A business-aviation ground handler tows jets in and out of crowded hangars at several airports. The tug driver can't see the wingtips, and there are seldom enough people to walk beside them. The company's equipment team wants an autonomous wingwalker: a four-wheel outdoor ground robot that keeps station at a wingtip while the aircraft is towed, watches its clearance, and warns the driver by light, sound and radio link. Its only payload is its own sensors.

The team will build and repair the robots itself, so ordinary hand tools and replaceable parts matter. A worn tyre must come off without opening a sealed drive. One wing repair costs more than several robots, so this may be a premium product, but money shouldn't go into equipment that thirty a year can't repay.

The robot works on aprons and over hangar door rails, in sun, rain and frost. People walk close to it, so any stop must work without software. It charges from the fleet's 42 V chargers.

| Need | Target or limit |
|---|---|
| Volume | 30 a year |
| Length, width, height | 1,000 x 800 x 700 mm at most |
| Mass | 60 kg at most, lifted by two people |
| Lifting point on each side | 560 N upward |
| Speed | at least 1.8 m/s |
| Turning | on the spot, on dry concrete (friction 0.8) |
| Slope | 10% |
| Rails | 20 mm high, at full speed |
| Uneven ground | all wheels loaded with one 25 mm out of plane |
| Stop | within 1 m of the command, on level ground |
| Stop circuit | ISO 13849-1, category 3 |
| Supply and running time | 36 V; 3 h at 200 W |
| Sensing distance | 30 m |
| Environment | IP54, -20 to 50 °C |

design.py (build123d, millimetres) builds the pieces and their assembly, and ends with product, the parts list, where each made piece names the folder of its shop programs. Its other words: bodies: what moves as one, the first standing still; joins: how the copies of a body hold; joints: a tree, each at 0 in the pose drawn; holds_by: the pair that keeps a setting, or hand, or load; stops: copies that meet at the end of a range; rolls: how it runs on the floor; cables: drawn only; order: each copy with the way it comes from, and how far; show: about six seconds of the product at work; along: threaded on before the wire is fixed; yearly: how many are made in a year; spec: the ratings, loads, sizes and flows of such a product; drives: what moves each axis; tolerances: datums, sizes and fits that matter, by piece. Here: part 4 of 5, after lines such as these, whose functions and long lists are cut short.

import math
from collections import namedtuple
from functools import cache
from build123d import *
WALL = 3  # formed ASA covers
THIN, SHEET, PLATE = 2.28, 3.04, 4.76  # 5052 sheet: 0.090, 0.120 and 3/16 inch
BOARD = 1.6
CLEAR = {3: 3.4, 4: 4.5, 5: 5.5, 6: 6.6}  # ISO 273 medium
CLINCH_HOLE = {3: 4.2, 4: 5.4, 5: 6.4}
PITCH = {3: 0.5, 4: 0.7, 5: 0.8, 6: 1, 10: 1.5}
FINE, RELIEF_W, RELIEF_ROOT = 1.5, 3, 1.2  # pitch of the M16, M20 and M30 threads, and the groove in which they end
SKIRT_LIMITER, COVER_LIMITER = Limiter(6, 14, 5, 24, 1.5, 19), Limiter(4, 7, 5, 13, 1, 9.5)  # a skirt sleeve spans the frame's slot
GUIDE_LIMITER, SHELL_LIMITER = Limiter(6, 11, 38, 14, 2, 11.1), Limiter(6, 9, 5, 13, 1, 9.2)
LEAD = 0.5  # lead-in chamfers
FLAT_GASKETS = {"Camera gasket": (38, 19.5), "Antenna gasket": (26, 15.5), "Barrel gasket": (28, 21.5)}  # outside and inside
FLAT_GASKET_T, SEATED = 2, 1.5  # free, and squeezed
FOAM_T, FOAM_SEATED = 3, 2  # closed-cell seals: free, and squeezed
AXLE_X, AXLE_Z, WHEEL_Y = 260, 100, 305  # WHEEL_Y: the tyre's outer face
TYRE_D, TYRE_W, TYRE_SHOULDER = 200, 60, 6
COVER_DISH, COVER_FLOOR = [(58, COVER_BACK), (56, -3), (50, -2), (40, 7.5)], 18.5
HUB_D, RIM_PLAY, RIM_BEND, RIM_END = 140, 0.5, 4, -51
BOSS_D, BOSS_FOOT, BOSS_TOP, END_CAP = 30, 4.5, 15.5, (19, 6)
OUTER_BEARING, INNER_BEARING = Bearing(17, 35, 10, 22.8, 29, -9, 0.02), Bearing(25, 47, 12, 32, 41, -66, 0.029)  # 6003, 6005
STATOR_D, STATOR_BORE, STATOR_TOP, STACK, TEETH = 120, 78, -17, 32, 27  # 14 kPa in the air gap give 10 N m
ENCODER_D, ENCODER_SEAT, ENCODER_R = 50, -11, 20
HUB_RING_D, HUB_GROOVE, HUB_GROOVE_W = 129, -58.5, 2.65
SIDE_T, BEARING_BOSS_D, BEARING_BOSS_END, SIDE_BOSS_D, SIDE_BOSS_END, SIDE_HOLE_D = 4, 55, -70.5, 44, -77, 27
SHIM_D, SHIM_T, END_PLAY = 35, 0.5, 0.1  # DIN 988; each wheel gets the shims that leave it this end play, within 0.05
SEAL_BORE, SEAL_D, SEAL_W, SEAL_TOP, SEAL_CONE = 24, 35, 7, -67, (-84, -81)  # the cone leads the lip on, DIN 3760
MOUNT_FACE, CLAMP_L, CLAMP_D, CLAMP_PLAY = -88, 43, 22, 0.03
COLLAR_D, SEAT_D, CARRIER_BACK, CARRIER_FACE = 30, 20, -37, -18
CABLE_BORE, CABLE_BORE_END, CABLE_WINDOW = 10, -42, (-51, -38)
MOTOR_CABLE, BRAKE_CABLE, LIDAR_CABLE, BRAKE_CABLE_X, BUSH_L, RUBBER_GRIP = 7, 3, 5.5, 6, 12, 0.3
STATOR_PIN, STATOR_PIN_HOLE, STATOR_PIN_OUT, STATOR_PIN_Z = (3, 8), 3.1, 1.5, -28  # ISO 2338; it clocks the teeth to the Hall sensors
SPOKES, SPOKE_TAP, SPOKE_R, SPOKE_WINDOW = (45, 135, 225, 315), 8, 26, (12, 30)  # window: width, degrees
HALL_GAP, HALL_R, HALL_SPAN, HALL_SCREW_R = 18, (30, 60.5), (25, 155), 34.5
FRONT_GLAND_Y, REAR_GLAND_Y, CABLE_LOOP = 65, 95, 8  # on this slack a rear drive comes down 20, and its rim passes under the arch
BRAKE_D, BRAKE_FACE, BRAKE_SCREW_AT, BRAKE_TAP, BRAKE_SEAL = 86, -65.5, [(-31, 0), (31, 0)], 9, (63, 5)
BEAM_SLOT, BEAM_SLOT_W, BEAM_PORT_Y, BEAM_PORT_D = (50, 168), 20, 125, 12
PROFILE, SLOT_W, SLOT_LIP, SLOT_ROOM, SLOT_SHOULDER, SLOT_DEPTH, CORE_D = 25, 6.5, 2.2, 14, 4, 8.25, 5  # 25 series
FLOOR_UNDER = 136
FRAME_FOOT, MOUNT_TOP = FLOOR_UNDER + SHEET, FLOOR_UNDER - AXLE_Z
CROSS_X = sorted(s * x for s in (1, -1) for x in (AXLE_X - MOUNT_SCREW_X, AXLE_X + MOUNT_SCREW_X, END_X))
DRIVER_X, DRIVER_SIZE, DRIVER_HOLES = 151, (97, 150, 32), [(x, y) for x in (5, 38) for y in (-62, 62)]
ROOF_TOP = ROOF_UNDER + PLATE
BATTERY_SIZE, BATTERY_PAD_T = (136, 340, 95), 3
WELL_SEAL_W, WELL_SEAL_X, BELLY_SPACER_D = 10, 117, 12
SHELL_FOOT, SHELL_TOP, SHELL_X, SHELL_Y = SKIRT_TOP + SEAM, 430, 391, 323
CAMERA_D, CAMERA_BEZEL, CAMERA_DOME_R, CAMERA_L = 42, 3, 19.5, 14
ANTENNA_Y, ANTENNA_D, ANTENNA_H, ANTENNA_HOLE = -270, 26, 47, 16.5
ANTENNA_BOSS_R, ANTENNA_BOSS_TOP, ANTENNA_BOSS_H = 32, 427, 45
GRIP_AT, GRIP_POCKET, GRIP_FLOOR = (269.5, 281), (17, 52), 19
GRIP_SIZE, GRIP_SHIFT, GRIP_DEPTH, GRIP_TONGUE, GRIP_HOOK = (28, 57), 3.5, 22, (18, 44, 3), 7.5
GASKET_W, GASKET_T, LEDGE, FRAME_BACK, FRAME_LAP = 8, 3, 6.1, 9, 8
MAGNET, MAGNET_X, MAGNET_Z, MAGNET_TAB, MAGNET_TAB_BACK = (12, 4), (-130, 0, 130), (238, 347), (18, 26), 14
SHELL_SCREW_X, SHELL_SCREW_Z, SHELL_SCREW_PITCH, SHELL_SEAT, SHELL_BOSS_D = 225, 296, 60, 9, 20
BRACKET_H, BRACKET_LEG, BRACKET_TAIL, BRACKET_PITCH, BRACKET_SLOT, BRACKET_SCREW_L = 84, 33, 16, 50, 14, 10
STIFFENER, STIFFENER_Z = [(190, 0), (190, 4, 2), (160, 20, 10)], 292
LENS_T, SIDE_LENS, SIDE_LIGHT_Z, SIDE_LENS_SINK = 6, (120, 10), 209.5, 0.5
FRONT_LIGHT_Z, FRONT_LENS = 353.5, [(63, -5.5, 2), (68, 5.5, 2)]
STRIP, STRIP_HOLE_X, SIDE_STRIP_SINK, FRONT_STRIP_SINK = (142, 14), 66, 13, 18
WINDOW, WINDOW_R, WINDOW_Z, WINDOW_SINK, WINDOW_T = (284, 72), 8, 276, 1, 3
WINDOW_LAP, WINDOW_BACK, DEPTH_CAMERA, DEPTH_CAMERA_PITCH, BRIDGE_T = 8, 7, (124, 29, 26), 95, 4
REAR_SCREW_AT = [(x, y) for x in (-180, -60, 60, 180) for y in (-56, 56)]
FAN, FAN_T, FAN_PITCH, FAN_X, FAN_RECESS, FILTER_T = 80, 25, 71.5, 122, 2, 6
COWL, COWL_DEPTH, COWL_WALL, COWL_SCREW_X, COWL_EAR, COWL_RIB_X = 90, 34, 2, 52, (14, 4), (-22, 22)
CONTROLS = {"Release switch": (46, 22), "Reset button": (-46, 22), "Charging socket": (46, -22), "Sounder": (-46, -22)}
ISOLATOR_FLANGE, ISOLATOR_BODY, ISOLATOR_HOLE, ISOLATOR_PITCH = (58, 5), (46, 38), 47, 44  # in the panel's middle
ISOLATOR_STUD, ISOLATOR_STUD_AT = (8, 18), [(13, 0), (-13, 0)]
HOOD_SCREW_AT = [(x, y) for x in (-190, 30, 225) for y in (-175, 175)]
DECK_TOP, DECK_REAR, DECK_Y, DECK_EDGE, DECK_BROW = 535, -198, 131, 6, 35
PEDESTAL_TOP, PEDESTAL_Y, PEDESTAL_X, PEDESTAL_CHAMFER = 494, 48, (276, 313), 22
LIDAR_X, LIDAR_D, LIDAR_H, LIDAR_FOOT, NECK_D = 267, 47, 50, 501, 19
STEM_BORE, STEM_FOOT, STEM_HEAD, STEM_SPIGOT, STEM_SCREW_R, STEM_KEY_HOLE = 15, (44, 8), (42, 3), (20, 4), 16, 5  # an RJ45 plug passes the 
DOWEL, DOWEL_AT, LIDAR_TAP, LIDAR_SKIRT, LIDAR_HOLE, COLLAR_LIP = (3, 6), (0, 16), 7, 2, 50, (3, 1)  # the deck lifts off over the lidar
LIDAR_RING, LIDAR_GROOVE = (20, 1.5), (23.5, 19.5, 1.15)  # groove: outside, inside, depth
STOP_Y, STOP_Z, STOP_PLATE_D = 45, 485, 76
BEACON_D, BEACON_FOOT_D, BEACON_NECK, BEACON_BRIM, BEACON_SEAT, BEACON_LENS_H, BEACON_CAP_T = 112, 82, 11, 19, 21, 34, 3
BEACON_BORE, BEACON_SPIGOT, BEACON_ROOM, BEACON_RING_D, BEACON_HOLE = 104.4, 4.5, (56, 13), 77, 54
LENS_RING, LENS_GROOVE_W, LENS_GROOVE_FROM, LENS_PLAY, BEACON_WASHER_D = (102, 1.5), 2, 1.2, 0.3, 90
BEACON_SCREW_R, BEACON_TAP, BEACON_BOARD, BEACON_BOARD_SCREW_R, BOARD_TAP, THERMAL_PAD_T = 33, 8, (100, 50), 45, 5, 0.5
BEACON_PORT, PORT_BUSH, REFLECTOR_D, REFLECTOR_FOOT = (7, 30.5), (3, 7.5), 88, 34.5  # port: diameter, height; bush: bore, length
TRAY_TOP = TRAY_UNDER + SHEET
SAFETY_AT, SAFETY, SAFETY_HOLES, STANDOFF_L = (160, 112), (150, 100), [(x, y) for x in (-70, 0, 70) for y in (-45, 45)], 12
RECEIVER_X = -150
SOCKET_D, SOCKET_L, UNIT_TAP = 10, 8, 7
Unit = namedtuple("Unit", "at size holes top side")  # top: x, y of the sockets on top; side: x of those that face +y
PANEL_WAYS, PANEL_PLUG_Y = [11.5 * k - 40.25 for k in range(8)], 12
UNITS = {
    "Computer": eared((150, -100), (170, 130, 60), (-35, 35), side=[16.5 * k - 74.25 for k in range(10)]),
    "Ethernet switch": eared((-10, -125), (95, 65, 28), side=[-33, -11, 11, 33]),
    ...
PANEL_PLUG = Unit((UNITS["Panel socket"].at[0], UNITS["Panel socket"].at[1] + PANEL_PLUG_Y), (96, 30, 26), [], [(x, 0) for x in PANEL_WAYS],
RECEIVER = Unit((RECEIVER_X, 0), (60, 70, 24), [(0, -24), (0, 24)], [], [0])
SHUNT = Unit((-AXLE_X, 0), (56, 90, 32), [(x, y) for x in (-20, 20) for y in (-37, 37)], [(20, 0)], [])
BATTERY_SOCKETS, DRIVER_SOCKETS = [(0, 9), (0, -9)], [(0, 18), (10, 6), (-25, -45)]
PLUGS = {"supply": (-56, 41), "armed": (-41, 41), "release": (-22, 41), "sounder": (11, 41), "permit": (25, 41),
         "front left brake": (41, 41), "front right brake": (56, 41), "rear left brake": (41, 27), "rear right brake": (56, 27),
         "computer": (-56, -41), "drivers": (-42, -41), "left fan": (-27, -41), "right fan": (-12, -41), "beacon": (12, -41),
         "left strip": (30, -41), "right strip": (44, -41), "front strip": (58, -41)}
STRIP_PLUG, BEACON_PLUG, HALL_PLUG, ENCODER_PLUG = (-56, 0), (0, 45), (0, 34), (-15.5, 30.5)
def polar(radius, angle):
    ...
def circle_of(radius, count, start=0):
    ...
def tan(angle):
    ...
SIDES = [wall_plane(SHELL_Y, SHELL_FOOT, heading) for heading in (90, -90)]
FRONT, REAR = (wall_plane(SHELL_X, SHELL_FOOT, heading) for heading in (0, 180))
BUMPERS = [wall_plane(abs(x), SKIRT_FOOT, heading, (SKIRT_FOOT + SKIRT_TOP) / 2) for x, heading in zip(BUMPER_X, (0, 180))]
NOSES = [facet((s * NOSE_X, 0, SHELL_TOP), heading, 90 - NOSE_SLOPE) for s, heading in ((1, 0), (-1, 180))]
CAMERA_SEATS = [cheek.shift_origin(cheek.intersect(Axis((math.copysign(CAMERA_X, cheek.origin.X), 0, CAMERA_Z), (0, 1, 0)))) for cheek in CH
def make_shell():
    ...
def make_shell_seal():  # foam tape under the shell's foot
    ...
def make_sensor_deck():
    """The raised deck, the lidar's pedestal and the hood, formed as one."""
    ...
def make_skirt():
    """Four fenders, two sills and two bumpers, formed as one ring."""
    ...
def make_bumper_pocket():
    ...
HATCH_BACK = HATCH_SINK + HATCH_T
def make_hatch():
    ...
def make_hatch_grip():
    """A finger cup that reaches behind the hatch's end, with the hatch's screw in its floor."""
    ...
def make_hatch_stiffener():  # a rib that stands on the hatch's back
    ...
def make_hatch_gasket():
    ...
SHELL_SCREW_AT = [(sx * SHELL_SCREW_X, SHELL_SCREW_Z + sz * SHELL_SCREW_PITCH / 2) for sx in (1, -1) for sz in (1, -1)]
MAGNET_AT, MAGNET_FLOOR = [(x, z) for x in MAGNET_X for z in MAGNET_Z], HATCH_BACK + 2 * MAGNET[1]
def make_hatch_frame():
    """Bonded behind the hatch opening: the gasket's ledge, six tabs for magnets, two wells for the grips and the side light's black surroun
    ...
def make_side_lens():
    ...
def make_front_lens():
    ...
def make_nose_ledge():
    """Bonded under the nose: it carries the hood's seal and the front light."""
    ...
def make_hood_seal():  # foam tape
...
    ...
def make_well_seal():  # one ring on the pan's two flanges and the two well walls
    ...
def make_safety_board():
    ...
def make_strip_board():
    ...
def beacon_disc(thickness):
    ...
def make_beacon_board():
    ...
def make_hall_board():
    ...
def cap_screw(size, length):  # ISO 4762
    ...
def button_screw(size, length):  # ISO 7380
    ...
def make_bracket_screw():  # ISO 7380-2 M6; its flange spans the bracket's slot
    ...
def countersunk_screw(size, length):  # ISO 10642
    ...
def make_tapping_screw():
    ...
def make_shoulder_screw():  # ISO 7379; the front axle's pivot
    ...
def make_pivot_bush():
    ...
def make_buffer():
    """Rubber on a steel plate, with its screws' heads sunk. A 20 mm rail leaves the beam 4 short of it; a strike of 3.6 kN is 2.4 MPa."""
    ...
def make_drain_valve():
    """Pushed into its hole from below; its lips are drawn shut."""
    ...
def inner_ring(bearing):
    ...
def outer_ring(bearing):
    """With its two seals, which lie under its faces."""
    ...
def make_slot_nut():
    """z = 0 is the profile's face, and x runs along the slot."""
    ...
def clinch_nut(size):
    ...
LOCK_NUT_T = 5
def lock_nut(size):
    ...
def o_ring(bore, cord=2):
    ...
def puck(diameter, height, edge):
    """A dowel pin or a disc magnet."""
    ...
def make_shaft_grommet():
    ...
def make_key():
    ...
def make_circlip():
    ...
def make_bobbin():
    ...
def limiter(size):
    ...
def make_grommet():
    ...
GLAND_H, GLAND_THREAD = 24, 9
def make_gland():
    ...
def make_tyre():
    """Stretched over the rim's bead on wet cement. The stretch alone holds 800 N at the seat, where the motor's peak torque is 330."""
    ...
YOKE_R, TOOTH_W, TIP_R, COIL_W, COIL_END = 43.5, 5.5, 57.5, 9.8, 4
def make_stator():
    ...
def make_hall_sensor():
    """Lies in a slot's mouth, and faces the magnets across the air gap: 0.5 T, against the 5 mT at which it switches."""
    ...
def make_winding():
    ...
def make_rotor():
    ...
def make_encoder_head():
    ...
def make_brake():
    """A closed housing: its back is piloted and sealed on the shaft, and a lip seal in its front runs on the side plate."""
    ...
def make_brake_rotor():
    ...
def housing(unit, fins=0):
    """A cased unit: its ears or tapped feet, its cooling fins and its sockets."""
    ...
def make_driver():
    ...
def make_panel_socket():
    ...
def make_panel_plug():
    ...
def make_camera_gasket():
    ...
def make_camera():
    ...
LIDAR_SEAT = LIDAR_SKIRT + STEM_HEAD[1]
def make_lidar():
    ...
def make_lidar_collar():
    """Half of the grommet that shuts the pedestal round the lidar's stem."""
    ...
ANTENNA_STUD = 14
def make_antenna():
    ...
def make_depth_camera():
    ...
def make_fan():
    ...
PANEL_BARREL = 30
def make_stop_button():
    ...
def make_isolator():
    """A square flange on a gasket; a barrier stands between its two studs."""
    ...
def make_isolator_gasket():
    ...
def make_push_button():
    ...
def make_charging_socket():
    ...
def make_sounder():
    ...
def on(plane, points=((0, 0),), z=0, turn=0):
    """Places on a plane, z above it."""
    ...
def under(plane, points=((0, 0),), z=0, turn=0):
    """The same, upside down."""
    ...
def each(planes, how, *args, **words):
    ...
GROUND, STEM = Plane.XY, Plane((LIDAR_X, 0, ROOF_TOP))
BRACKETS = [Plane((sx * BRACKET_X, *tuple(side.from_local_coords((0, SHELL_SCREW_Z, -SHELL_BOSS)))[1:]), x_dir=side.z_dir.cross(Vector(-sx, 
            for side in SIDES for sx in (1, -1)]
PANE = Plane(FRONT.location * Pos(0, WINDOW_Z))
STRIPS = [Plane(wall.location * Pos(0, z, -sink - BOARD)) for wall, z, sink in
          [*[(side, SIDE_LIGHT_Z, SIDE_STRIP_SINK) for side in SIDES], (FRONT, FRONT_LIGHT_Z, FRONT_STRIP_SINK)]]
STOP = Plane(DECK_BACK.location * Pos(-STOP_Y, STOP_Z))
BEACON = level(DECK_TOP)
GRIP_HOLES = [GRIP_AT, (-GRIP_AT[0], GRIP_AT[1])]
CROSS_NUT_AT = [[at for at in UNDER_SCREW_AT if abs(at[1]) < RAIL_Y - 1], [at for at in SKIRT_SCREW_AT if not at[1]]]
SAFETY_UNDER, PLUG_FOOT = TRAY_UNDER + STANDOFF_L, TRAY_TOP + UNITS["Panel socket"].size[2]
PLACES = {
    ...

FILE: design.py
    "Lidar screw, thread lock": under(STEM, LIDAR_SCREW_AT, STEM_NECK_TOP),
    "Lidar O-ring": on(STEM, z=STEM_TOP + LIDAR_GROOVE[2] / 2),
    "Lidar collar": [place for turn in (0, 180) for place in on(GROUND, [(LIDAR_X, 0)], PEDESTAL_TOP, turn)],
    "Lidar": on(GROUND, [(LIDAR_X, 0)], LIDAR_FOOT),
    "Shell": on(GROUND),
    "Shell sleeve": each(SIDES, on, SHELL_SCREW_AT, -SHELL_SEAT),
    "Shell screw, thread lock": each(SIDES, on, SHELL_SCREW_AT, SHELL_LIMITER.flange_t - SHELL_SEAT),
    "Hatch frame": each(SIDES, on),
    "Hatch insert": each(SIDES, on, GRIP_HOLES, -GRIP_DEPTH),
    "Hatch gasket": each(SIDES, on, z=-LEDGE),
    "Hatch": each(SIDES, on),
    "Hatch grip": [place for side in SIDES for at, turn in zip(GRIP_HOLES, (0, 180)) for place in on(side, [at], turn=turn)],
    "Hatch stiffener": [place * Rot(-90, 0, 0) for place in each(SIDES, on, [(0, STIFFENER_Z)], -HATCH_BACK)],
    "Hatch magnet": each(SIDES, under, MAGNET_AT, -HATCH_BACK),
    "Frame magnet": each(SIDES, on, MAGNET_AT, -MAGNET_FLOOR),
    "Hatch screw": each(SIDES, on, GRIP_HOLES, -GRIP_FLOOR),
    "Side light lens": each(SIDES, on, [(0, SIDE_LIGHT_Z)], -SIDE_LENS_SINK - LENS_T),
    "Front light lens": on(FRONT, [(0, FRONT_LIGHT_Z)], -LENS_T),
    "Light strip board": each(STRIPS, on),
    "Strip screw": each(STRIPS, under, [(-STRIP_HOLE_X, 0), (STRIP_HOLE_X, 0)]),
    "Nose ledge": on(GROUND),
    "Hood seal": on(GROUND),
    "Window": on(PANE, z=-WINDOW_SINK - WINDOW_T),
    "Window frame": on(PANE),
    "Depth camera": on(PANE, z=-DEPTH_CAMERA_BACK),
    "Depth camera screw": under(PANE, DEPTH_CAMERA_HOLES, -DEPTH_CAMERA_BACK - BRIDGE_T),
    "Camera gasket": each(CAMERA_SEATS, on) + on(BEACON, z=BEACON_TOP),
    "Fisheye camera": each(CAMERA_SEATS, on, z=SEATED) + on(BEACON, z=BEACON_TOP + SEATED),
    "Camera nut": each(CAMERA_SEATS, under, z=-WALL) + under(BEACON, z=CAP_CEILING),
    "Antenna gasket": on(GROUND, [(0, ANTENNA_Y)], ANTENNA_BOSS_TOP),
    "Antenna": on(GROUND, [(0, ANTENNA_Y)], ANTENNA_BOSS_TOP + SEATED),
    "Antenna washer": under(GROUND, [(0, ANTENNA_Y)], ANTENNA_BOSS_TOP - WALL),
    "Antenna nut": under(GROUND, [(0, ANTENNA_Y)], ANTENNA_BOSS_TOP - WALL - THIN),
    "Rear panel": on(PANEL, z=-THIN),
    "Panel nut": under(PANEL, PANEL_NUT_AT, -THIN),
    "Panel gasket": on(PANEL),
    "Panel sleeve": on(PANEL, REAR_SCREW_AT, COVER_LIMITER.length),
    "Panel screw": on(PANEL, REAR_SCREW_AT, COVER_LIMITER.length + COVER_LIMITER.flange_t),
    "Fan": under(PANEL, [EXHAUST_AT], -THIN) + on(PANEL, [INTAKE_AT], -THIN - FAN_T),
    "Fan screw": on(PANEL, FAN_SCREW_AT),
    "Fan filter": on(PANEL, FAN_AT),
    "Fan cowl": on(PANEL, [INTAKE_AT]),
    "Exhaust cowl": on(PANEL, [EXHAUST_AT]),
    "Cowl screw": on(PANEL, COWL_SCREW_AT, COWL_EAR[1]),
    "Isolator gasket": on(PANEL),
    "Isolator switch": on(PANEL, z=SEATED),
    "Isolator screw": on(PANEL, ISOLATOR_SCREW_AT, SEATED + ISOLATOR_FLANGE[1]),
    "Barrel gasket": on(PANEL, CONTROLS.values()) + on(STOP, z=THIN),
    **{name: on(PANEL, [at], SEATED) for name, at in CONTROLS.items()},
    "Barrel nut": under(PANEL, CONTROLS.values(), -THIN) + under(STOP, z=-WALL),
    "Sensor deck": on(GROUND),
    "Deck sleeve": on(GROUND, HOOD_SCREW_AT, SHELL_TOP),
    "Deck screw": on(GROUND, HOOD_SCREW_AT, SHELL_TOP + COVER_LIMITER.flange_t),
    "Stop plate": on(STOP),
    "Stop button": on(STOP, z=THIN + SEATED),
    "Beacon base": on(BEACON),
    "Beacon O-ring": on(BEACON, z=0.75),
    "Lens O-ring": [place for groove in LENS_GROOVES for place in on(BEACON, z=sum(groove) / 2)],
    "Beacon washer": on(BEACON, z=-WALL - THIN),
    "Beacon screw": under(BEACON, circle_of(BEACON_SCREW_R, 3), -WALL - THIN),
    "Thermal pad": on(BEACON, z=BEACON_FLOOR),
    "Beacon board": on(BEACON, z=BEACON_FLOOR + THERMAL_PAD_T),
    "Beacon board screw": on(BEACON, BEACON_BOARD_SCREW_AT, BEACON_FLOOR + THERMAL_PAD_T + BOARD),
    "Beacon lens": on(BEACON, z=BEACON_SEAT),
    "Beacon cap": on(BEACON),
    "Beacon reflector": on(BEACON),
    "Beacon bush": [BEACON.location * place for place in on(BEACON_PORT_SEAT, z=-PORT_BUSH[1])],
    "Cap screw, thread lock": under(BEACON, CAP_SCREW_AT, BEACON_ROOM[1]),
}


def copies(name, piece):
    return [place * piece for place in PLACES[name]]


if __name__ == "__main__":
    m6x10, m5x12, m4x10, m4x12, m3x6 = button_screw(6, 10), button_screw(5, 12), button_screw(4, 10), button_screw(4, 12), cap_screw(3, 6)
    m6x14, m6x16, m6x30 = button_screw(6, 14), button_screw(6, 16), cap_screw(6, 30)
    slot_nut, m20_nut, magnet, m4_limiter = make_slot_nut(), lock_nut(20), puck(*MAGNET, 0.15), limiter(COVER_LIMITER)
    assembly = Compound(children=[
        *copies("Rail", make_rail()),  # Rail
        *copies("Cross member", make_cross_member()),  # Cross member
        *copies("Post", make_post()),  # Post
        *copies("Frame screw", m6x30),  # Frame screw
        *copies("Rail nut", slot_nut),  # Rail nut
        *copies("Cross nut", slot_nut),  # Cross nut
        *copies("Post nut", slot_nut),  # Post nut
        *copies("Frame seal", make_frame_seal()),  # Frame seal
        *copies("Floor pan", make_floor_pan()),  # Floor pan
        *copies("Floor screw", m6x10),  # Floor screw
        *copies("Drain valve", make_drain_valve()),  # Drain valve
        *copies("Cable gland", make_gland()),  # Cable gland
        *copies("Gland nut", m20_nut),  # Gland nut
        *copies("Motor driver", make_driver()),  # Motor driver
        *copies("Driver screw", m4x10),  # Driver screw
        *copies("Shunt regulator", housing(SHUNT)),  # Shunt regulator
        *copies("Shunt screw", m4x10),  # Shunt screw
        *copies("Belly pan", make_belly_pan()),  # Belly pan
        *copies("Belly screw", m6x14),  # Belly screw
        *copies("Belly spacer", ring(BELLY_SPACER_D, CLEAR[6], 0, FOAM_SEATED)),  # Belly spacer
        *copies("Well wall", make_well_wall()),  # Well wall
        *copies("Well seal", make_well_seal()),  # Well seal
        *copies("Battery pad", make_battery_pad()),  # Battery pad
        *copies("Battery", housing(Unit([], BATTERY_SIZE, [], BATTERY_SOCKETS, []))),  # Battery
        *copies("Battery strap", make_battery_strap()),  # Battery strap
        *copies("Strap nut", clinch_nut(5)),  # Strap nut
        *copies("Strap screw, thread lock", button_screw(5, 8)),  # Strap screw, thread lock
        *copies("Tyre", make_tyre()),  # Tyre
        *copies("Wheel rim", make_wheel_rim()),  # Wheel rim
        *copies("Rim screw, thread lock", button_screw(5, 10)),  # Rim screw, thread lock
        *copies("End cap", puck(*END_CAP, LEAD)),  # End cap
        *copies("Hub cover", make_hub_cover()),  # Hub cover
        *copies("Wheel hub", make_wheel_hub()),  # Wheel hub
        *copies("Side plate", make_side_plate()),  # Side plate
        *copies("Rotor", make_rotor()),  # Rotor
        *copies("Encoder ring", ring(ENCODER_D - 0.1, OUTER_BEARING.d + 3, ENCODER_SEAT - 2.3, ENCODER_SEAT)),  # Encoder ring
        *copies("Shaft seal", ring(SEAL_D, SEAL_BORE, SEAL_TOP - SEAL_W, SEAL_TOP)),  # Shaft seal
        *copies("Wheel shaft", make_wheel_shaft()),  # Wheel shaft
        *copies("Stator carrier", make_stator_carrier()),  # Stator carrier
        *copies("Stator", make_stator()),  # Stator
        *copies("Stator winding", make_winding()),  # Stator winding
        *copies("Encoder head", make_encoder_head()),  # Encoder head
        *copies("Wheel mount", make_wheel_mount()),  # Wheel mount
        *copies("Bearing inner ring", inner_ring(OUTER_BEARING)),  # Bearing inner ring
        *copies("Bearing outer ring", outer_ring(OUTER_BEARING)),  # Bearing outer ring
        *copies("Inboard bearing inner ring", inner_ring(INNER_BEARING)),  # Inboard bearing inner ring
        *copies("Inboard bearing outer ring", outer_ring(INNER_BEARING)),  # Inboard bearing outer ring
        *copies("Bearing shim", ring(SHIM_D, INNER_BEARING.bore, 0, SHIM_T)),  # Bearing shim
        *copies("Hub O-ring", o_ring(HUB_RING_D)),  # Hub O-ring
        *copies("Hub screw, thread lock", m4x12),  # Hub screw, thread lock
        *copies("Key", make_key()),  # Key
        *copies("Stator pin", puck(*STATOR_PIN, 0.3)),  # Stator pin
        *copies("Shaft grommet", make_shaft_grommet()),  # Shaft grommet
        *copies("Circlip", make_circlip()),  # Circlip
        *copies("Encoder screw, thread lock", countersunk_screw(3, 10)),  # Encoder screw, thread lock
        *copies("Hall sensor", make_hall_sensor()),  # Hall sensor
        *copies("Hall spacer", ring(6, 3.2, 0, HALL_GAP)),  # Hall spacer
        *copies("Hall board", make_hall_board()),  # Hall board
        *copies("Hall screw, thread lock", button_screw(3, 25)),  # Hall screw, thread lock
        *copies("Cable bush", ring(CABLE_BORE + RUBBER_GRIP, MOTOR_CABLE, 0, BUSH_L)),  # Cable bush
        *copies("Clamp cap", make_clamp_cap()),  # Clamp cap
        *copies("Clamp screw, thread lock", m6x30),  # Clamp screw, thread lock
        *copies("Mount screw, thread lock", cap_screw(6, 20)),  # Mount screw, thread lock
        *copies("Axle beam", make_axle_beam()),  # Axle beam
        *copies("Axle fork", make_axle_fork()),  # Axle fork
        *copies("Fork screw, thread lock", m6x16),  # Fork screw, thread lock
        *copies("Pivot bush", make_pivot_bush()),  # Pivot bush
        *copies("Axle guide", make_axle_guide()),  # Axle guide
        *copies("Guide sleeve", limiter(GUIDE_LIMITER)),  # Guide sleeve
        *copies("Guide screw, thread lock", cap_screw(6, 50)),  # Guide screw, thread lock
        *copies("Axle buffer", make_buffer()),  # Axle buffer
        *copies("Buffer screw, thread lock", button_screw(6, 12)),  # Buffer screw, thread lock
        *copies("Shoulder screw", make_shoulder_screw()),  # Shoulder screw
        *copies("Brake", make_brake()),  # Brake
        *copies("Brake rotor", make_brake_rotor()),  # Brake rotor
        *copies("Brake seal", ring(BRAKE_SEAL[0], BEARING_BOSS_D, BRAKE_FACE - BRAKE_SEAL[1], BRAKE_FACE)),  # Brake seal
        *copies("Brake screw, thread lock", cap_screw(5, 50)),  # Brake screw, thread lock
        *copies("Skirt gasket", make_skirt_gasket()),  # Skirt gasket
        *copies("Skirt", make_skirt()),  # Skirt
        *copies("Bumper pocket", make_bumper_pocket()),  # Bumper pocket
        *copies("Skirt sleeve", limiter(SKIRT_LIMITER)),  # Skirt sleeve
        *copies("Skirt screw", m6x14),  # Skirt screw
        *copies("Shell seal", make_shell_seal()),  # Shell seal
        *copies("Rubber bobbin", make_bobbin()),  # Rubber bobbin
        *copies("Electronics plate", make_electronics_plate()),  # Electronics plate
        *copies("Bobbin screw", m6x10),  # Bobbin screw
        *copies("Grommet", make_grommet()),  # Grommet
        *copies("Computer", housing(UNITS["Computer"], fins=15)),  # Computer
        *copies("Ethernet switch", housing(UNITS["Ethernet switch"])),  # Ethernet switch
        *copies("Router", housing(UNITS["Router"])),  # Router
        *copies("Radio stop receiver", housing(UNITS["Radio stop receiver"])),  # Radio stop receiver
        *copies("Main fuse", housing(UNITS["Main fuse"])),  # Main fuse
        *copies("Charge fuse", housing(UNITS["Charge fuse"])),  # Charge fuse
        *copies("Fuse block", housing(UNITS["Fuse block"])),  # Fuse block
        *copies("Contactor", housing(UNITS["Contactor"])),  # Contactor
        *copies("Second contactor", housing(UNITS["Second contactor"])),  # Second contactor
        *copies("Safety relay", housing(UNITS["Safety relay"])),  # Safety relay
        *copies("Reserve battery", housing(UNITS["Reserve battery"])),  # Reserve battery
        *copies("Panel socket", make_panel_socket()),  # Panel socket
        *copies("Panel plug", make_panel_plug()),  # Panel plug
        *copies("Converter 19 V", housing(UNITS["Converter 19 V"], fins=5)),  # Converter 19 V
        *copies("Converter 24 V", housing(UNITS["Converter 24 V"], fins=5)),  # Converter 24 V
        *copies("Converter 12 V", housing(UNITS["Converter 12 V"], fins=5)),  # Converter 12 V
        *copies("Unit nut", clinch_nut(4)),  # Unit nut
        *copies("Unit screw, thread lock", button_screw(4, 8)),  # Unit screw, thread lock
        *copies("Standoff", ring(CLINCH_HOLE[3], 3, 0, STANDOFF_L)),  # Standoff
        *copies("Safety board", make_safety_board()),  # Safety board
        *copies("Safety board screw", m3x6),  # Safety board screw
        *copies("Air duct", make_air_duct()),  # Air duct
        *copies("Duct seal", make_duct_seal()),  # Duct seal
        *copies("Duct screw", m4x10),  # Duct screw
        *copies("Shell bracket", make_shell_bracket()),  # Shell bracket
        *copies("Bracket screw", make_bracket_screw()),  # Bracket screw
        *copies("Bracket nut", clinch_nut(5)),  # Bracket nut
        *copies("Handle", make_handle()),  # Handle
        *copies("Handle plug", make_handle_plug()),  # Handle plug
        *copies("Handle screw", m6x16),  # Handle screw
        *copies("Roof plate", make_roof_plate()),  # Roof plate
        *copies("Roof screw", countersunk_screw(6, 20)),  # Roof screw
        *copies("Roof gasket", make_roof_gasket()),  # Roof gasket
        *copies("Satellite receiver", housing(RECEIVER)),  # Satellite receiver
        *copies("Receiver screw", m4x12),  # Receiver screw
        *copies("Lidar stem", make_lidar_stem()),  # Lidar stem
        *copies("Stem screw", m4x12),  # Stem screw
        *copies("Stem bush", ring(STEM_BORE + RUBBER_GRIP, LIDAR_CABLE, 0, BUSH_L)),  # Stem bush
        *copies("Stem dowel", puck(*DOWEL, 0.3)),  # Stem dowel
        *copies("Lidar screw, thread lock", button_screw(3, 8)),  # Lidar screw, thread lock
        *copies("Lidar O-ring", o_ring(*LIDAR_RING)),  # Lidar O-ring
        *copies("Lidar collar", make_lidar_collar()),  # Lidar collar
        *copies("Lidar", make_lidar()),  # Lidar
        *copies("Shell", make_shell()),  # Shell
        *copies("Shell sleeve", limiter(SHELL_LIMITER)),  # Shell sleeve
        *copies("Shell screw, thread lock", m5x12),  # Shell screw, thread lock
        *copies("Hatch frame", make_hatch_frame()),  # Hatch frame
        *copies("Hatch insert", ring(5, 4, -8, 0)),  # Hatch insert
        *copies("Hatch gasket", make_hatch_gasket()),  # Hatch gasket
        *copies("Hatch", make_hatch()),  # Hatch
        *copies("Hatch grip", make_hatch_grip()),  # Hatch grip
        *copies("Hatch stiffener", make_hatch_stiffener()),  # Hatch stiffener
        *copies("Hatch magnet", magnet),  # Hatch magnet
        *copies("Frame magnet", magnet),  # Frame magnet
        *copies("Hatch screw", m4x10),  # Hatch screw
        *copies("Side light lens", make_side_lens()),  # Side light lens
        *copies("Front light lens", make_front_lens()),  # Front light lens
        *copies("Light strip board", make_strip_board()),  # Light strip board
        *copies("Strip screw", make_tapping_screw()),  # Strip screw
        *copies("Nose ledge", make_nose_ledge()),  # Nose ledge
        *copies("Hood seal", make_hood_seal()),  # Hood seal
        *copies("Window", make_window()),  # Window
        *copies("Window frame", make_window_frame()),  # Window frame
        *copies("Depth camera", make_depth_camera()),  # Depth camera
        *copies("Depth camera screw", m4x10),  # Depth camera screw
        *copies("Camera gasket", make_camera_gasket()),  # Camera gasket
        *copies("Fisheye camera", make_camera()),  # Fisheye camera
        *copies("Camera nut", m20_nut),  # Camera nut
        *copies("Antenna gasket", ring(*FLAT_GASKETS["Antenna gasket"], 0, FLAT_GASKET_T)),  # Antenna gasket
        *copies("Antenna", make_antenna()),  # Antenna
        *copies("Antenna washer", make_antenna_washer()),  # Antenna washer
        *copies("Antenna nut", lock_nut(16)),  # Antenna nut
        *copies("Rear panel", make_rear_panel()),  # Rear panel
        *copies("Panel nut", clinch_nut(4)),  # Panel nut
        *copies("Panel gasket", make_panel_gasket()),  # Panel gasket
        *copies("Panel sleeve", m4_limiter),  # Panel sleeve
        *copies("Panel screw", m4x12),  # Panel screw
        *copies("Fan filter", make_fan_filter()),  # Fan filter
        *copies("Fan", make_fan()),  # Fan
        *copies("Fan cowl", make_fan_cowl()),  # Fan cowl
        *copies("Exhaust cowl", make_exhaust_cowl()),  # Exhaust cowl
        *copies("Cowl screw", m4x10),  # Cowl screw
        *copies("Fan screw", m4x12),  # Fan screw
        *copies("Barrel gasket", ring(*FLAT_GASKETS["Barrel gasket"], 0, FLAT_GASKET_T)),  # Barrel gasket
        *copies("Isolator switch", make_isolator()),  # Isolator switch
        *copies("Isolator gasket", make_isolator_gasket()),  # Isolator gasket
        *copies("Isolator screw", m4x12),  # Isolator screw
        *copies("Charging socket", make_charging_socket()),  # Charging socket
        *copies("Release switch", make_push_button()),  # Release switch
        *copies("Reset button", make_push_button()),  # Reset button
        *copies("Sounder", make_sounder()),  # Sounder
        *copies("Barrel nut", lock_nut(22)),  # Barrel nut
        *copies("Sensor deck", make_sensor_deck()),  # Sensor deck
        *copies("Deck sleeve", m4_limiter),  # Deck sleeve
        *copies("Deck screw", m4x12),  # Deck screw
        *copies("Stop plate", make_stop_plate()),  # Stop plate
        *copies("Stop button", make_stop_button()),  # Stop button
        *copies("Beacon base", make_beacon_base()),  # Beacon base
        *copies("Beacon O-ring", o_ring(BEACON_RING_D)),  # Beacon O-ring
        *copies("Lens O-ring", o_ring(*LENS_RING)),  # Lens O-ring
        *copies("Beacon washer", make_beacon_washer()),  # Beacon washer
        *copies("Beacon screw", m4x12),  # Beacon screw
        *copies("Beacon board", make_beacon_board()),  # Beacon board
        *copies("Beacon board screw", m3x6),  # Beacon board screw
        *copies("Beacon lens", make_beacon_lens()),  # Beacon lens
        *copies("Beacon cap", make_beacon_cap()),  # Beacon cap
        *copies("Beacon reflector", make_beacon_reflector()),  # Beacon reflector

        *copies("Beacon bush", ring(BEACON_PORT[0] + RUBBER_GRIP, PORT_BUSH[0], 0, PORT_BUSH[1])),  # Beacon bush
        *copies("Cap screw, thread lock", cap_screw(3, 20)),  # Cap screw, thread lock
        *copies("Thermal pad", beacon_disc(THERMAL_PAD_T)),  # Thermal pad
    ])


# ================================================================ The product
def names(name, picks=None):
    """The names of a piece's copies: all, or those with these indices."""
    return [f"{name}-{k + 1}" for k in (range(len(PLACES[name])) if picks is None else picks)]


def share(name, k, count):
    """The indices of the k-th of count equal shares of a piece's copies."""
    size = len(PLACES[name]) // count
    return range(k * size, (k + 1) * size)


def put(what, way=(0, 0, 1), travel=60):
    return {"put": [what] if isinstance(what, str) else what, "from": [round(v, 5) for v in way], "travel": travel}


def drive_in(name, picks=None, travel=40):
    """Steps that bring copies in along their own z, those of one direction together."""
    ways = {}
    for k in range(len(PLACES[name])) if picks is None else picks:
        ways.setdefault(tuple(round(v, 5) + 0 for v in Plane(PLACES[name][k]).z_dir), []).append(k)
    return [put(names(name, ks), way, travel) for way, ks in ways.items()]


def group(name, first, steps, way, travel):
    return [{"group": name, "steps": [{"put": [first] if isinstance(first, str) else first}, *steps]}, put("@" + name, way, travel)]


UP, DOWN, LEFT, RIGHT, AHEAD = (0, 0, 1), (0, 0, -1), (0, 1, 0), (0, -1, 0), (1, 0, 0)


def wheel_steps(k):
    """Builds a wheel with its motor and brake, and clamps it into the mount or beam in hand."""
    out, n = HUBS[k].z_dir, k + 1
    some = lambda name, travel=40: drive_in(name, share(name, k, 4), travel)
    rings = lambda name: [f"{name} inner ring-{n}", f"{name} outer ring-{n}"]
    axle = [put(f"Key-{n}", DOWN, 20), put(f"Cable bush-{n}", -out, 20), put(f"Shaft grommet-{n}", UP, 20),
            *group(f"stator {n}", f"Stator carrier-{n}", [*some("Stator pin"), put([f"Stator-{n}", f"Stator winding-{n}"], -out)], out, 70),
            put(f"Circlip-{n}", out, 30), put(f"Encoder head-{n}", out, 30), *some("Encoder screw, thread lock"),
            put(names("Hall sensor", share("Hall sensor", k, 4)), -out, 20), *some("Hall spacer"), put(f"Hall board-{n}", -out, 100), *some("Hall screw, thread lock"), put(f"Bearing shim-{n}", -out, 90)]
    plate = [put(f"Shaft seal-{n}", out, 30), put(rings("Inboard bearing"), out, 30), put(f"Hub O-ring-{n}", out, 20)]
    wheel = [put(rings("Bearing"), -out, 80), put(f"Encoder ring-{n}", -out, 70), put(f"Rotor-{n}", -out, 70),
             *group(f"axle {n}", f"Wheel shaft-{n}", axle, -out, 90), *group(f"side plate {n}", f"Side plate-{n}", plate, -out, 100), *some("Hub screw, thread lock"), *some("End cap"),
             *group(f"brake {n}", [f"Brake-{n}", f"Brake rotor-{n}"], [put(f"Brake seal-{n}", out, 20)], -out, 80),
             *group(f"rim {n}", f"Wheel rim-{n}", [put(f"Tyre-{n}", out, 80)], out, 90), *some("Rim screw, thread lock"), put(f"Hub cover-{n}", out, 30)]
    return [*group(f"wheel {n}", f"Wheel hub-{n}", wheel, out, 90), *some("Brake screw, thread lock", 55), put(f"Clamp cap-{n}", DOWN, 50), *some("Clamp screw, thread lock")]


def axle_steps():
    rear = [step for k in (2, 3) for step in group(f"drive {k + 1}", f"Wheel mount-{k - 1}", wheel_steps(k), DOWN, 120)]
    guides = [step for k in range(4) for step in group(f"guide {k + 1}", f"Axle guide-{k + 1}", drive_in("Guide sleeve", share("Guide sleeve", k, 4)), DOWN, 60)]
    return [*rear, *drive_in("Mount screw, thread lock"), put(names("Axle buffer"), DOWN), *drive_in("Buffer screw, thread lock"),
            put("Axle fork-1", DOWN), *drive_in("Fork screw, thread lock"),
            *group("front axle", "Axle beam-1", [*drive_in("Pivot bush"), *wheel_steps(0), *wheel_steps(1)], DOWN, 120), *drive_in("Shoulder screw", travel=130),
            *guides, *drive_in("Guide screw, thread lock", travel=60)]


def handle_steps(k):
    """Two brackets with the handle between them come in from the side, between the posts."""
    def fittings(n):
        nuts = [m for m, place in enumerate(PLACES["Bracket nut"]) if (place.position - BRACKETS[n].origin).length < BRACKET_H]
        return [*drive_in("Bracket nut", nuts, 10), *drive_in("Handle plug", [n]), *drive_in("Handle screw", [n])]

    front, rear = 2 * k, 2 * k + 1
    steps = [*fittings(front), *drive_in("Handle", [k]), *group(f"bracket {rear + 1}", f"Shell bracket-{rear + 1}", fittings(rear), -BRACKETS[rear].z_dir, 40)]
    return group(f"handle {k + 1}", f"Shell bracket-{front + 1}", steps, (LEFT, RIGHT)[k], 60)


def side_steps(k):
    out, n = SIDES[k].z_dir, k + 1
    steps = [*drive_in("Hatch insert", share("Hatch insert", k, 2)), *drive_in("Frame magnet", share("Frame magnet", k, 2)), *drive_in("Shell sleeve", share("Shell sleeve", k, 2)),
             put(f"Side light lens-{n}", out, 20), put(f"Light strip board-{n}", -out, 30),
             *drive_in("Strip screw", share("Strip screw", k, 3))]
    return [*group(f"hatch frame {n}", f"Hatch frame-{n}", steps, -out, 40), put(f"Hatch gasket-{n}", out, 20)]


def hatch_steps(k):
    out = SIDES[k].z_dir
    steps = [put(names("Hatch grip", share("Hatch grip", k, 2)), -out, 20), put(f"Hatch stiffener-{k + 1}", -out, 30), *drive_in("Hatch magnet", share("Hatch magnet", k, 2))]
    return [*group(f"hatch {k + 1}", f"Hatch-{k + 1}", steps, out, 50), *drive_in("Hatch screw", share("Hatch screw", k, 2))]


CROSS_N, LOW_NUTS = len(CROSS_X), sum(map(len, CROSS_NUT_AT))
ORDER = [
    {"put": ["Rail-1"]}, put(names("Cross member", range(CROSS_N)), RIGHT), *drive_in("Frame screw", range(CROSS_N)),
    put(names("Cross nut", range(LOW_NUTS)), RIGHT, 400), put("Rail-2", RIGHT), *drive_in("Frame screw", range(CROSS_N, 2 * CROSS_N)),
    put(names("Rail nut"), AHEAD, 760), put(names("Post", range(3))), *drive_in("Frame screw", range(16, 19)),
    put(names("Cross member", (6, 7)), RIGHT), *drive_in("Frame screw", (12, 13)), put(names("Cross nut", range(LOW_NUTS, LOW_NUTS + 4)), RIGHT, 400),
    put(names("Post", range(3, 6)), RIGHT), *drive_in("Frame screw", (19, 20, 21, 14, 15)), put(names("Post nut"), UP, 200), *drive_in("Frame seal"),
    *group("floor", "Floor pan-1", [*drive_in("Cable gland"), *drive_in("Gland nut"), *drive_in("Motor driver"), *drive_in("Driver screw"),
                                    *drive_in("Shunt regulator"), *drive_in("Shunt screw"), put(names("Drain valve", range(4)), DOWN, 10)], DOWN, 60), *drive_in("Floor screw"),
    *group("battery", "Belly pan-1", [
        put(names("Drain valve", (4, 5)), DOWN, 10), put(names("Well wall")), put("Well seal-1"), put(names("Belly spacer")), put("Battery pad-1"), put("Battery-1", UP, 110),
        *[step for k in (0, 1) for step in group(f"strap {k + 1}", f"Battery strap-{k + 1}", drive_in("Strap nut", share("Strap nut", k, 2), 10), UP, 120)],
        *drive_in("Strap screw, thread lock")], DOWN, 130), *drive_in("Belly screw"),
    *axle_steps(), put("Skirt gasket-1", UP, 280),
    *group("skirt", "Skirt-1", [put(f"Bumper pocket-{k + 1}", -bumper.z_dir, 8) | {"path": [[round(-5 * v, 3) for v in bumper.z_dir], [0, 0, -90]]} for k, bumper in enumerate(BUMPERS)], UP, 320),
    *drive_in("Skirt sleeve"), *drive_in("Skirt screw"), put("Shell seal-1", UP, 260), *drive_in("Rubber bobbin"),
    *group("electronics", "Electronics plate-1", [
        *drive_in("Grommet"), put(names("Standoff"), DOWN, 20), *drive_in("Unit nut"), put([f"{name}-1" for name in UNITS]), *drive_in("Unit screw, thread lock"), put("Safety board-1"), *drive_in("Safety board screw")], UP, 220),
    *drive_in("Bobbin screw"), *group("duct", "Air duct-1", drive_in("Duct seal"), UP, 200), *drive_in("Duct screw"),
    *handle_steps(0), *handle_steps(1), *drive_in("Bracket screw"),
    *group("roof", "Roof plate-1", [
        put("Satellite receiver-1"), *drive_in("Receiver screw"),
        *group("lidar", "Lidar stem-1", [*drive_in("Stem dowel", travel=10), put("Lidar O-ring-1", UP, 10), put("Lidar-1"),
                                         *drive_in("Lidar screw, thread lock", travel=20), put("Stem bush-1", DOWN, 20)], UP, 20), *drive_in("Stem screw")], UP, 40),
    *drive_in("Roof screw"), put("Roof gasket-1"),
    *group("shell", "Shell-1", [
        *side_steps(0), *side_steps(1),
        *group("nose", "Nose ledge-1", [put("Front light lens-1", FRONT.z_dir, 20), put("Light strip board-3", -FRONT.z_dir, 30), *drive_in("Strip screw", (4, 5)), put("Hood seal-1", NOSES[0].z_dir, 20)], -FRONT.z_dir, 40),
        *group("window", "Window frame-1", [put("Depth camera-1", FRONT.y_dir), *drive_in("Depth camera screw")], -FRONT.z_dir, 40), put("Window-1", FRONT.z_dir, 20),
        *drive_in("Camera gasket", range(4)), *drive_in("Fisheye camera", range(4)), *drive_in("Camera nut", range(4), 25),
        *drive_in("Antenna gasket"), *drive_in("Antenna"), *drive_in("Antenna washer", travel=25), *drive_in("Antenna nut", travel=25),
        *group("rear panel", "Rear panel-1", [
            *drive_in("Panel nut"), *drive_in("Panel gasket"), put(names("Fan"), -REAR.z_dir), *drive_in("Fan screw"),
            *drive_in("Isolator gasket"), *drive_in("Isolator switch", travel=70), *drive_in("Isolator screw"),
            *drive_in("Barrel gasket", range(len(CONTROLS))), put([f"{name}-1" for name in CONTROLS], REAR.z_dir), *drive_in("Barrel nut", range(len(CONTROLS)))], -REAR.z_dir, 50),
        *drive_in("Panel sleeve"), *drive_in("Panel screw")], UP, 340),
    *drive_in("Shell screw, thread lock"), put("Panel plug-1", UP, 200), *drive_in("Fan filter"), *drive_in("Fan cowl"), *drive_in("Exhaust cowl"), *drive_in("Cowl screw"),
    *group("sensor deck", "Sensor deck-1", [
        *drive_in("Stop plate"), *drive_in("Barrel gasket", [len(CONTROLS)]), *drive_in("Stop button"), *drive_in("Barrel nut", [len(CONTROLS)]),
        *group("beacon", "Beacon base-1", [
            put("Beacon O-ring-1", DOWN, 10), put("Lens O-ring-1", UP, 10), put("Thermal pad-1"), put("Beacon board-1"), *drive_in("Beacon board screw"), put("Beacon lens-1"),
            *group("beacon cap", "Beacon cap-1", [put("Lens O-ring-2", DOWN, 45), put("Beacon reflector-1", DOWN), *drive_in("Beacon bush"),
                                                  put("Camera gasket-5"), put("Fisheye camera-5"), *drive_in("Camera nut", [4])], UP, 60),
            *drive_in("Cap screw, thread lock")], UP, 30),
        put("Beacon washer-1", DOWN), *drive_in("Beacon screw")], UP, 170),
    *drive_in("Deck sleeve"), *drive_in("Deck screw"),
    *[{"put": [name], "path": [[0, 0, 5], [0, side * 70, 0]]} for name, side in zip(names("Lidar collar"), (1, -1))], *hatch_steps(0), *hatch_steps(1),
]


# ---------------------------------------------------------------- Cables, all
def way_out(plane, x=0, y=0, z=0, length=25):
    """The first stretch of a cable that leaves the back of a fitting."""
    return [plane.from_local_coords((x, y, z)), plane.from_local_coords((x, y, z - length))]


def rising(point, height):
    return [Vector(point), Vector(*tuple(point)[:2], height)]


def top_socket(name, k, height):
    unit = UNITS[name]
    return rising((unit.at[0] + unit.top[k][0], unit.at[1] + unit.top[k][1], TRAY_TOP + unit.size[2] + SOCKET_L), height)


def side_socket(name, k, height):
    unit = UNITS[name]
    mouth = Vector(unit.at[0] + unit.side[k], unit.at[1] + unit.size[1] / 2 + SOCKET_L, TRAY_TOP + unit.size[2] / 2)
    return [mouth, *rising(mouth + Vector(0, 19, 0), height)]


def plug(name, height):
    return rising((SAFETY_AT[0] + PLUGS[name][0], SAFETY_AT[1] + PLUGS[name][1], SAFETY_UNDER + BOARD), height)


def driver_socket(side, k, height):
    return rising((side * (DRIVER_X + DRIVER_SOCKETS[k][0]), side * DRIVER_SOCKETS[k][1], FRAME_FOOT + DRIVER_SIZE[2] + SOCKET_L), height)


def carrier_of(point):
    """The body that a point of a cable moves with."""
    on_axle = abs(point.X - AXLE_X) < TYRE_D / 2 and (abs(point.Y) > BEAM_END and point.Z < AXLE_Z + HUB_D / 2 or abs(point.Y) > BEAM_PORT_Y - BEAM_PORT_D and point.Z < FLOOR_UNDER)
    return "front axle" if on_axle else "chassis"


def cable(diameter, finish, start, *rest):
    """From one end over some corners to the other end, with bends of a little over three diameters."""
    corners = [Vector(point) for point in (*start, *rest[:-1], *reversed(rest[-1]))]
    through = [(corners[0], (corners[1] - corners[0]).normalized())]
    for before, corner, after in zip(corners, corners[1:], corners[2:]):
        into, out = (corner - before).normalized(), (after - corner).normalized()
        reach = 3.1 * diameter * tan(into.get_angle(out) / 2)
        if reach > 0.5:
            through += [(corner - into * reach, into), (corner + out * reach, out)]
    through.append((corners[-1], (corners[-1] - corners[-2]).normalized()))
    return {"d": diameter, "finish": finish, "through": [[carrier_of(point), [round(v, 2) for v in point], [round(v, 4) for v in way]] for point, way in through]}


POWER, DATA, SIGNAL = "orange rubber", "blue rubber", "black rubber"
PANEL_BACK, DRIVER_MID = SEATED - PANEL_BARREL, FRAME_FOOT + DRIVER_SIZE[2] / 2
CORES_Z, LINKS_Z = sum(CABLE_WINDOW) / 2 + 2, STATOR_TOP - STACK - 2.5
LOOM_Z = FRAME_FOOT + GLAND_H + 22


def wheel_cables(k):
    """The motor's cable loses its sheath at the shaft's window, from where its cores go to winding and Hall board, all inside the stator."""
    name, hub, gland = list(WHEELS)[k], HUBS[k], GLAND_DEPTHS[k]
    at, sx, sy = hub.from_local_coords, math.copysign(1, hub.origin.X), math.copysign(1, hub.origin.Y)
    mouth, sheath, riser = DRIVER_SIZE[1] / 2 + SOCKET_L, at((0, 0, CABLE_WINDOW[0] - 2)), (sx * (DRIVER_X - 10), sx * 18 + 9 * sy)
    port, lead = BEAM_PORT_Y - WHEEL_Y, (31, -14)
    if hub in FRONT_HUBS:
        motor_way = [(0, 0, gland)]
        brake_way = [(*lead, SHAFT_END - 5), (lead[0], 0, port + 22), (lead[0], 0, port), (BRAKE_CABLE_X, 0, port), (BRAKE_CABLE_X, 0, gland)]
    else:
        motor_way = [(0, 0, SHAFT_END - 10), (0, -CABLE_LOOP, SHAFT_END - 45), (0, -CABLE_LOOP, gland)]
        brake_way = [(*lead, SHAFT_END - 10), (BRAKE_CABLE_X, lead[1], SHAFT_END - 45), (BRAKE_CABLE_X, lead[1], gland)]
    return [cable(MOTOR_CABLE, SIGNAL, [sheath], *map(at, motor_way), at((0, LOOM_Z - AXLE_Z, gland)), (sx * 215, sy * 160, LOOM_Z), (sx * DRIVER_X, sy * 160, LOOM_Z),
                  [(sx * DRIVER_X, sy * mouth, DRIVER_MID), (sx * DRIVER_X, sy * (mouth + 20), DRIVER_MID)]),
            cable(2, SIGNAL, [sheath, at((0, 0, CORES_Z - 3))], at((0, 20, CORES_Z - 3)), [at((*polar(r, 62), LINKS_Z)) for r in (YOKE_R - 1.5, HALL_SCREW_R)]),
            cable(1.2, SIGNAL, [sheath, at((0, 0, CORES_Z))], [at((*HALL_PLUG, z)) for z in (CARRIER_BACK - HALL_GAP, CORES_Z)]),
            cable(1.2, SIGNAL, [at((0, -SPOKE_R, CARRIER_FACE)), at((0, -SPOKE_R, CORES_Z))], at((-SPOKE_R, -8, CORES_Z)), [at((*ENCODER_PLUG, z)) for z in (CARRIER_BACK - HALL_GAP, CORES_Z)]),
            cable(BRAKE_CABLE, SIGNAL, [at((*lead, MOUNT_FACE))], *map(at, brake_way), at((BRAKE_CABLE_X, LOOM_Z - AXLE_Z, gland)), (*riser, LOOM_Z), (*riser, 345), plug(f"{name} brake", 345))]


def panel_cables(way, diameter, finish, start, height, *ends):
    """A lead from the rear panel to one way of its plug, and those from the socket on."""
    entry = rising((PANEL_PLUG.at[0] + PANEL_WAYS[way], PANEL_PLUG.at[1], PLUG_FOOT + PANEL_PLUG.size[2] + SOCKET_L), height)
    return [cable(diameter, finish, start, (start[-1].X, start[-1].Y, height), entry), *[cable(diameter, finish, top_socket("Panel socket", way, end[-1].Z), end) for end in ends]]


def control_lead(name):
    """The lower row's leads rise ahead of the upper row's."""
    x, y = CONTROLS[name]
    return way_out(PANEL, x, y, PANEL_BACK, 32 if y > 0 else 46)


def isolator_lead(k):
    return way_out(PANEL, *ISOLATOR_STUD_AT[k], SEATED - ISOLATOR_BODY[1] - ISOLATOR_STUD[1], 32)


def fan_lead(x, y):
    """It leaves the side of the fan's frame."""
    side, middle = x - math.copysign(FAN / 2, x), -THIN - FAN_T / 2
    return [PANEL.from_local_coords((side, y, middle)), *way_out(PANEL, side - math.copysign(12, x), y, middle, 45)]


def stop_lead(x, height):
    return [*way_out(STOP, x, z=PANEL_BACK + THIN, length=115), Vector(-50, STOP_Y - x, height)]


def camera_cable(k):
    seat = CAMERA_SEATS[k]
    return cable(3, DATA, way_out(seat, z=SEATED - CAMERA_L - 6, length=16), (math.copysign(215, seat.origin.X), math.copysign(240, seat.origin.Y), 362 + 4 * k), side_socket("Computer", (9, 8, 4, 3)[k], 362 + 4 * k))


# Rail        Source                             Volts  Amps  Feeds
# battery     pack, 60 A fuse, isolator switch   36     50    fuse block, on 6 mm2
# charging    socket, 15 A fuse                  42     10    the pack's charging port, which is dead until a charger wakes it, on 1.5 mm2
# drives      fuse block, two contactors         36     40    two dual drivers, each limited to 20 A from the rail, on 4 mm2
# braking     the motors, by their drivers       45     22    shunt regulator, behind the contactors: it takes a stop's 97 J when they are open, or the pack is too full or too cold for charge
# computer    converter                          19     5     computer; cameras by its coax ports, depth camera and satellite receiver by USB
# network     converter                          12     4     Ethernet switch (lidar by its powered port), router (antenna by coax)
# control     converter                          24     5     safety board, and from it fans, beacon, light strips, sounder, safety relay and radio stop; the reserve's charger
# armed       control rail, by the safety relay  24     2.4   each contactor's coil (0.2 A) from an output of its own; four brakes (0.5 A each) from the third, by the safety board
# reserve     reserve battery, fused             24     2     the brakes alone, by the stop button's third contact, and only while a hand holds the release switch in; its third pole then opens the stop circuit
# Stop circuit, ISO 13849 category 3: two channels, each through one contact of the stop button and one of the radio stop, go to the safety relay, which finds shorts between them
# and to the supply. It closes only on the reset button, and only if the mirror contacts say that both contactors have dropped. The software can refuse to drive, but can't override a stop.
# The reserve's thermistor lets it charge only from 0 to 45 C.
# The four brakes give 200 N, and stop the robot in 0.5 m from 1.8 m/s, to which the drivers limit it.
# Each motor: one channel of a driver (8 A at 10 N m, 20 A at 24), by one cable of 3 x 1.5 mm2 and 8 signal cores through its shaft, for Hall sensors, encoder and thermistor.
# CAN: computer, safety board, front driver, rear driver.
# The drivers and the motors' plugs are reached through the battery's well, once the belly pan is off; a motor's cable is laid into its gland's split seal.
# The deck comes off first. Through the roof plate's window a hand then pulls the rear panel's one plug, and the keyed plugs of the shell's cameras, lights and antenna.
# The loom is tied to the vent holes and the posts, and has 400 mm of slack at the shell and 200 at deck and belly pan; ties and slack are not drawn
CABLES = [
    cable(8, POWER, rising((*BATTERY_SOCKETS[0], BATTERY_TOP + SOCKET_L), 295), top_socket("Main fuse", 0, 295)),
    cable(5, POWER, rising((*BATTERY_SOCKETS[1], BATTERY_TOP + SOCKET_L), 310), top_socket("Charge fuse", 1, 310)),
    *panel_cables(0, 8, POWER, isolator_lead(1), 356, top_socket("Fuse block", 0, 305)),
    *panel_cables(1, 8, POWER, isolator_lead(0), 366, top_socket("Main fuse", 1, 316)),
    *panel_cables(2, 5, SIGNAL, control_lead("Release switch"), 374, plug("release", 322), stop_lead(6, 346), top_socket("Safety relay", 0, 342)),
    *panel_cables(3, 3, SIGNAL, control_lead("Reset button"), 380, top_socket("Safety relay", 4, 348)),
    *panel_cables(4, 3, SIGNAL, control_lead("Sounder"), 384, plug("sounder", 318)),
    *[lead for way, name, at in zip((5, 6), ("right fan", "left fan"), FAN_AT) for lead in panel_cables(way, 2.5, SIGNAL, fan_lead(*at), 388, plug(name, 314 - 4 * way))],
    *panel_cables(7, 5, POWER, control_lead("Charging socket"), 394, top_socket("Charge fuse", 0, 284)),
    cable(7, POWER, top_socket("Fuse block", 1, 320), top_socket("Contactor", 1, 320)),
    cable(7, POWER, top_socket("Contactor", 2, 320), top_socket("Second contactor", 3, 320)),
    cable(6, POWER, top_socket("Second contactor", 0, 332), driver_socket(1, 0, 332)),
    cable(6, POWER, top_socket("Second contactor", 1, 328), driver_socket(-1, 0, 328)),
    cable(6, POWER, rising((SHUNT.at[0] + SHUNT.top[0][0], 0, FRAME_FOOT + SHUNT.size[2] + SOCKET_L), 205), driver_socket(-1, 0, 205)),
    *[cable(4, POWER, top_socket("Fuse block", 2 + k, 295), top_socket(f"Converter {volts} V", 0, 295)) for k, volts in enumerate((19, 24, 12))],
    cable(4, POWER, top_socket("Converter 19 V", 1, 300), side_socket("Computer", 0, 300)),
    cable(4, POWER, top_socket("Converter 24 V", 1, 306), plug("supply", 306)),
    cable(3, POWER, top_socket("Converter 12 V", 1, 312), side_socket("Ethernet switch", 0, 312)),
    cable(3, POWER, top_socket("Converter 12 V", 1, 340), side_socket("Router", 0, 340)),
    *[lead for k in range(4) for lead in wheel_cables(k)],
    cable(4, DATA, side_socket("Computer", 2, 292), plug("computer", 292)),
    cable(4, DATA, plug("drivers", 280), driver_socket(1, 1, 280)),
    cable(4, DATA, driver_socket(1, 2, 218), (-90, DRIVER_SOCKETS[2][1], 218), driver_socket(-1, 2, 218)),
    cable(4, POWER, top_socket("Converter 24 V", 1, 336), top_socket("Safety relay", 3, 336)),
    cable(3, POWER, top_socket("Converter 24 V", 1, 326), top_socket("Reserve battery", 1, 326)),
    cable(5, SIGNAL, stop_lead(0, 402), top_socket("Safety relay", 1, 402)),
    cable(4, SIGNAL, stop_lead(-6, 409), top_socket("Reserve battery", 0, 409)),
    cable(5, SIGNAL, top_socket("Radio stop receiver", 0, 352), top_socket("Safety relay", 5, 352)),
    *[cable(4, SIGNAL, top_socket(name, k, height), top_socket("Safety relay", 6, height)) for name, k, height in (("Contactor", 3, 358), ("Second contactor", 2, 363))],
    cable(4, SIGNAL, top_socket("Safety relay", 2, 331), plug("armed", 331)),
    cable(3, SIGNAL, top_socket("Safety relay", 7, 340), plug("permit", 340)),
    cable(2, SIGNAL, rising((*BEACON_PLUG, DECK_TOP + BEACON_FLOOR + THERMAL_PAD_T + BOARD), DECK_TOP + 40), (0, 29, DECK_TOP + BEACON_PORT[1]), (0, 10, DECK_TOP + BEACON_PORT[1]), (0, 10, 395), plug("beacon", 395)),
    *[cable(3, SIGNAL, start := way_out(strip, *STRIP_PLUG, length=70), (start[1].X, start[1].Y, 325), (start[1].X, start[1].Y / 2, 325), plug(name, 325)) for strip, name in zip(STRIPS, ("left strip", "right strip"))],
    cable(3, SIGNAL, way_out(STRIPS[2], *STRIP_PLUG), plug("front strip", FRONT_LIGHT_Z)),
    *[camera_cable(k) for k in range(4)],
    cable(3, DATA, rising((0, 0, DECK_TOP + BEACON_TOP + SEATED - CAMERA_L - 6), 380), side_socket("Computer", 5, 380)),
    cable(4, DATA, start := [PANE.from_local_coords((-DEPTH_CAMERA[0] / 2 - x, 0, DEPTH_CAMERA[2] / 2 - DEPTH_CAMERA_BACK)) for x in (0, 20)], (start[1].X, start[1].Y, 315), side_socket("Computer", 7, 315)),
    cable(4, DATA, [(RECEIVER_X, RECEIVER.size[1] / 2 + y, ROOF_TOP + RECEIVER.size[2] / 2) for y in (SOCKET_L, 30)], (-60, 65, ROOF_TOP + RECEIVER.size[2] / 2), (-60, 65, 385), side_socket("Computer", 6, 385)),
    cable(LIDAR_CABLE, DATA, rising((LIDAR_X, 0, LIDAR_FOOT + LIDAR_SEAT), 398), side_socket("Ethernet switch", 2, 398)),
    cable(5.5, DATA, side_socket("Computer", 1, 308), side_socket("Ethernet switch", 3, 308)),
    cable(5.5, DATA, side_socket("Router", 2, 285), side_socket("Ethernet switch", 1, 285)),
    cable(3, DATA, rising((0, ANTENNA_Y, ANTENNA_BOSS_TOP + SEATED - ANTENNA_STUD), 385), side_socket("Router", 1, 385)),
]


# ---------------------------------------------------------------- Pieces
def thread(male, diameter, pitch, start, end):
    return {"male": male, "d": diameter, "pitch": pitch, "from": list(start), "to": list(end)}


def along_z(male, diameter, pitch, z0, z1, points=((0, 0),)):
    return [thread(male, diameter, pitch, (x, y, z0), (x, y, z1)) for x, y in points]


def made(name, material, finish, **words):
    return {name: {"folder": name.lower().replace(" ", "_"), "material": material, "finish": finish, **words}}


def bought(name, what, finish=None, grams=None, **words):
    return {name: {"bought": what, **({"finish": finish} if finish else {}), **({"grams": grams} if grams else {}), **words}}


def tapped_case(name, what, finish, grams, holes):
    return bought(name, what, finish, grams, threads=along_z(False, 4, PITCH[4], 0, UNIT_TAP + 2, holes))


ALUMINIUM, SHEET_METAL, PROFILE_METAL, SHAFT_METAL = "aluminium 6061-T6", "aluminium 5052-H32", "aluminium 6063-T6", "stainless steel 303"
WHITE, BLACK, CYAN = "#eceef0 plastic", "#1f2022 plastic", "#5ff0f0 plastic"
BLACK_PAINT, ANODISED, ZINC_FLAKE = "#1f2022 paint", "#1c1d1f anodised", "#1c1d1f zinc flake"
MOTOR = "frameless outer-rotor motor kit 120 x 32, 27 slots, 30 magnets, 36 V 350 W, 10 N m rated, 24 N m peak"
ENCODER, BRAKE = "magnetic ring encoder, 4096 counts, 5 V", "enclosed spring-applied brake 5 N m, 24 V 12 W, IP65"
SMALL_BEARING, LARGE_BEARING = "ball bearing 6003-2RS/C4, 17 x 35 x 10", "ball bearing 6005-2RS/C4, 25 x 47 x 12"
CONTACTOR = "sealed contactor 48 V 100 A with mirror contact and coil suppressor, coil 24 V 5 W"
CONNECTOR = "keyed, latching, touch-proof modular connector, 2 x 70 A, 2 x 16 A and 17 x 5 A"
SLOT_NUT = dict(what="spring-ball T-slot nut M6 for 25 series", finish="zinc steel", grams=5, threads=along_z(False, 6, PITCH[6], -SLOT_LIP, -SLOT_LIP - 4.2))
M20_NUT = dict(what="lock nut M20 x 1.5", finish="nickel", grams=9, threads=along_z(False, 20, FINE, 0, LOCK_NUT_T))
BARREL = along_z(True, 22, 1, 0, -14)

PIECES = {
    **made("Shell", "ASA", WHITE), **made("Sensor deck", "ASA", WHITE), **made("Skirt", "ASA", BLACK), **made("Hatch", "ASA", WHITE),
    **made("Bumper pocket", "PA12", BLACK), **made("Hatch frame", "PA12", BLACK), **made("Hatch grip", "PA12", BLACK),
    **made("Nose ledge", "PA12", WHITE), **made("Window frame", "PA12", BLACK), **made("Window", "PC", "#17181a plastic"),
    **made("Side light lens", "acrylic", CYAN), **made("Front light lens", "acrylic", CYAN),
    **made("Fan cowl", "PA12", BLACK), **made("Exhaust cowl", "PA12", BLACK), **made("Air duct", "PA12", BLACK),
    **made("Beacon lens", "acrylic", "#18f020 plastic"), **made("Beacon reflector", ALUMINIUM, "polished aluminium"),
    **made("Beacon base", ALUMINIUM, ANODISED), **made("Beacon cap", ALUMINIUM, ANODISED), **made("Lidar stem", ALUMINIUM, ANODISED),
    **made("Hub cover", ALUMINIUM, "polished aluminium", threads=along_z(False, BOSS_D, FINE, COVER_DISH[-1][1], COVER_FLOOR - RELIEF_W)),
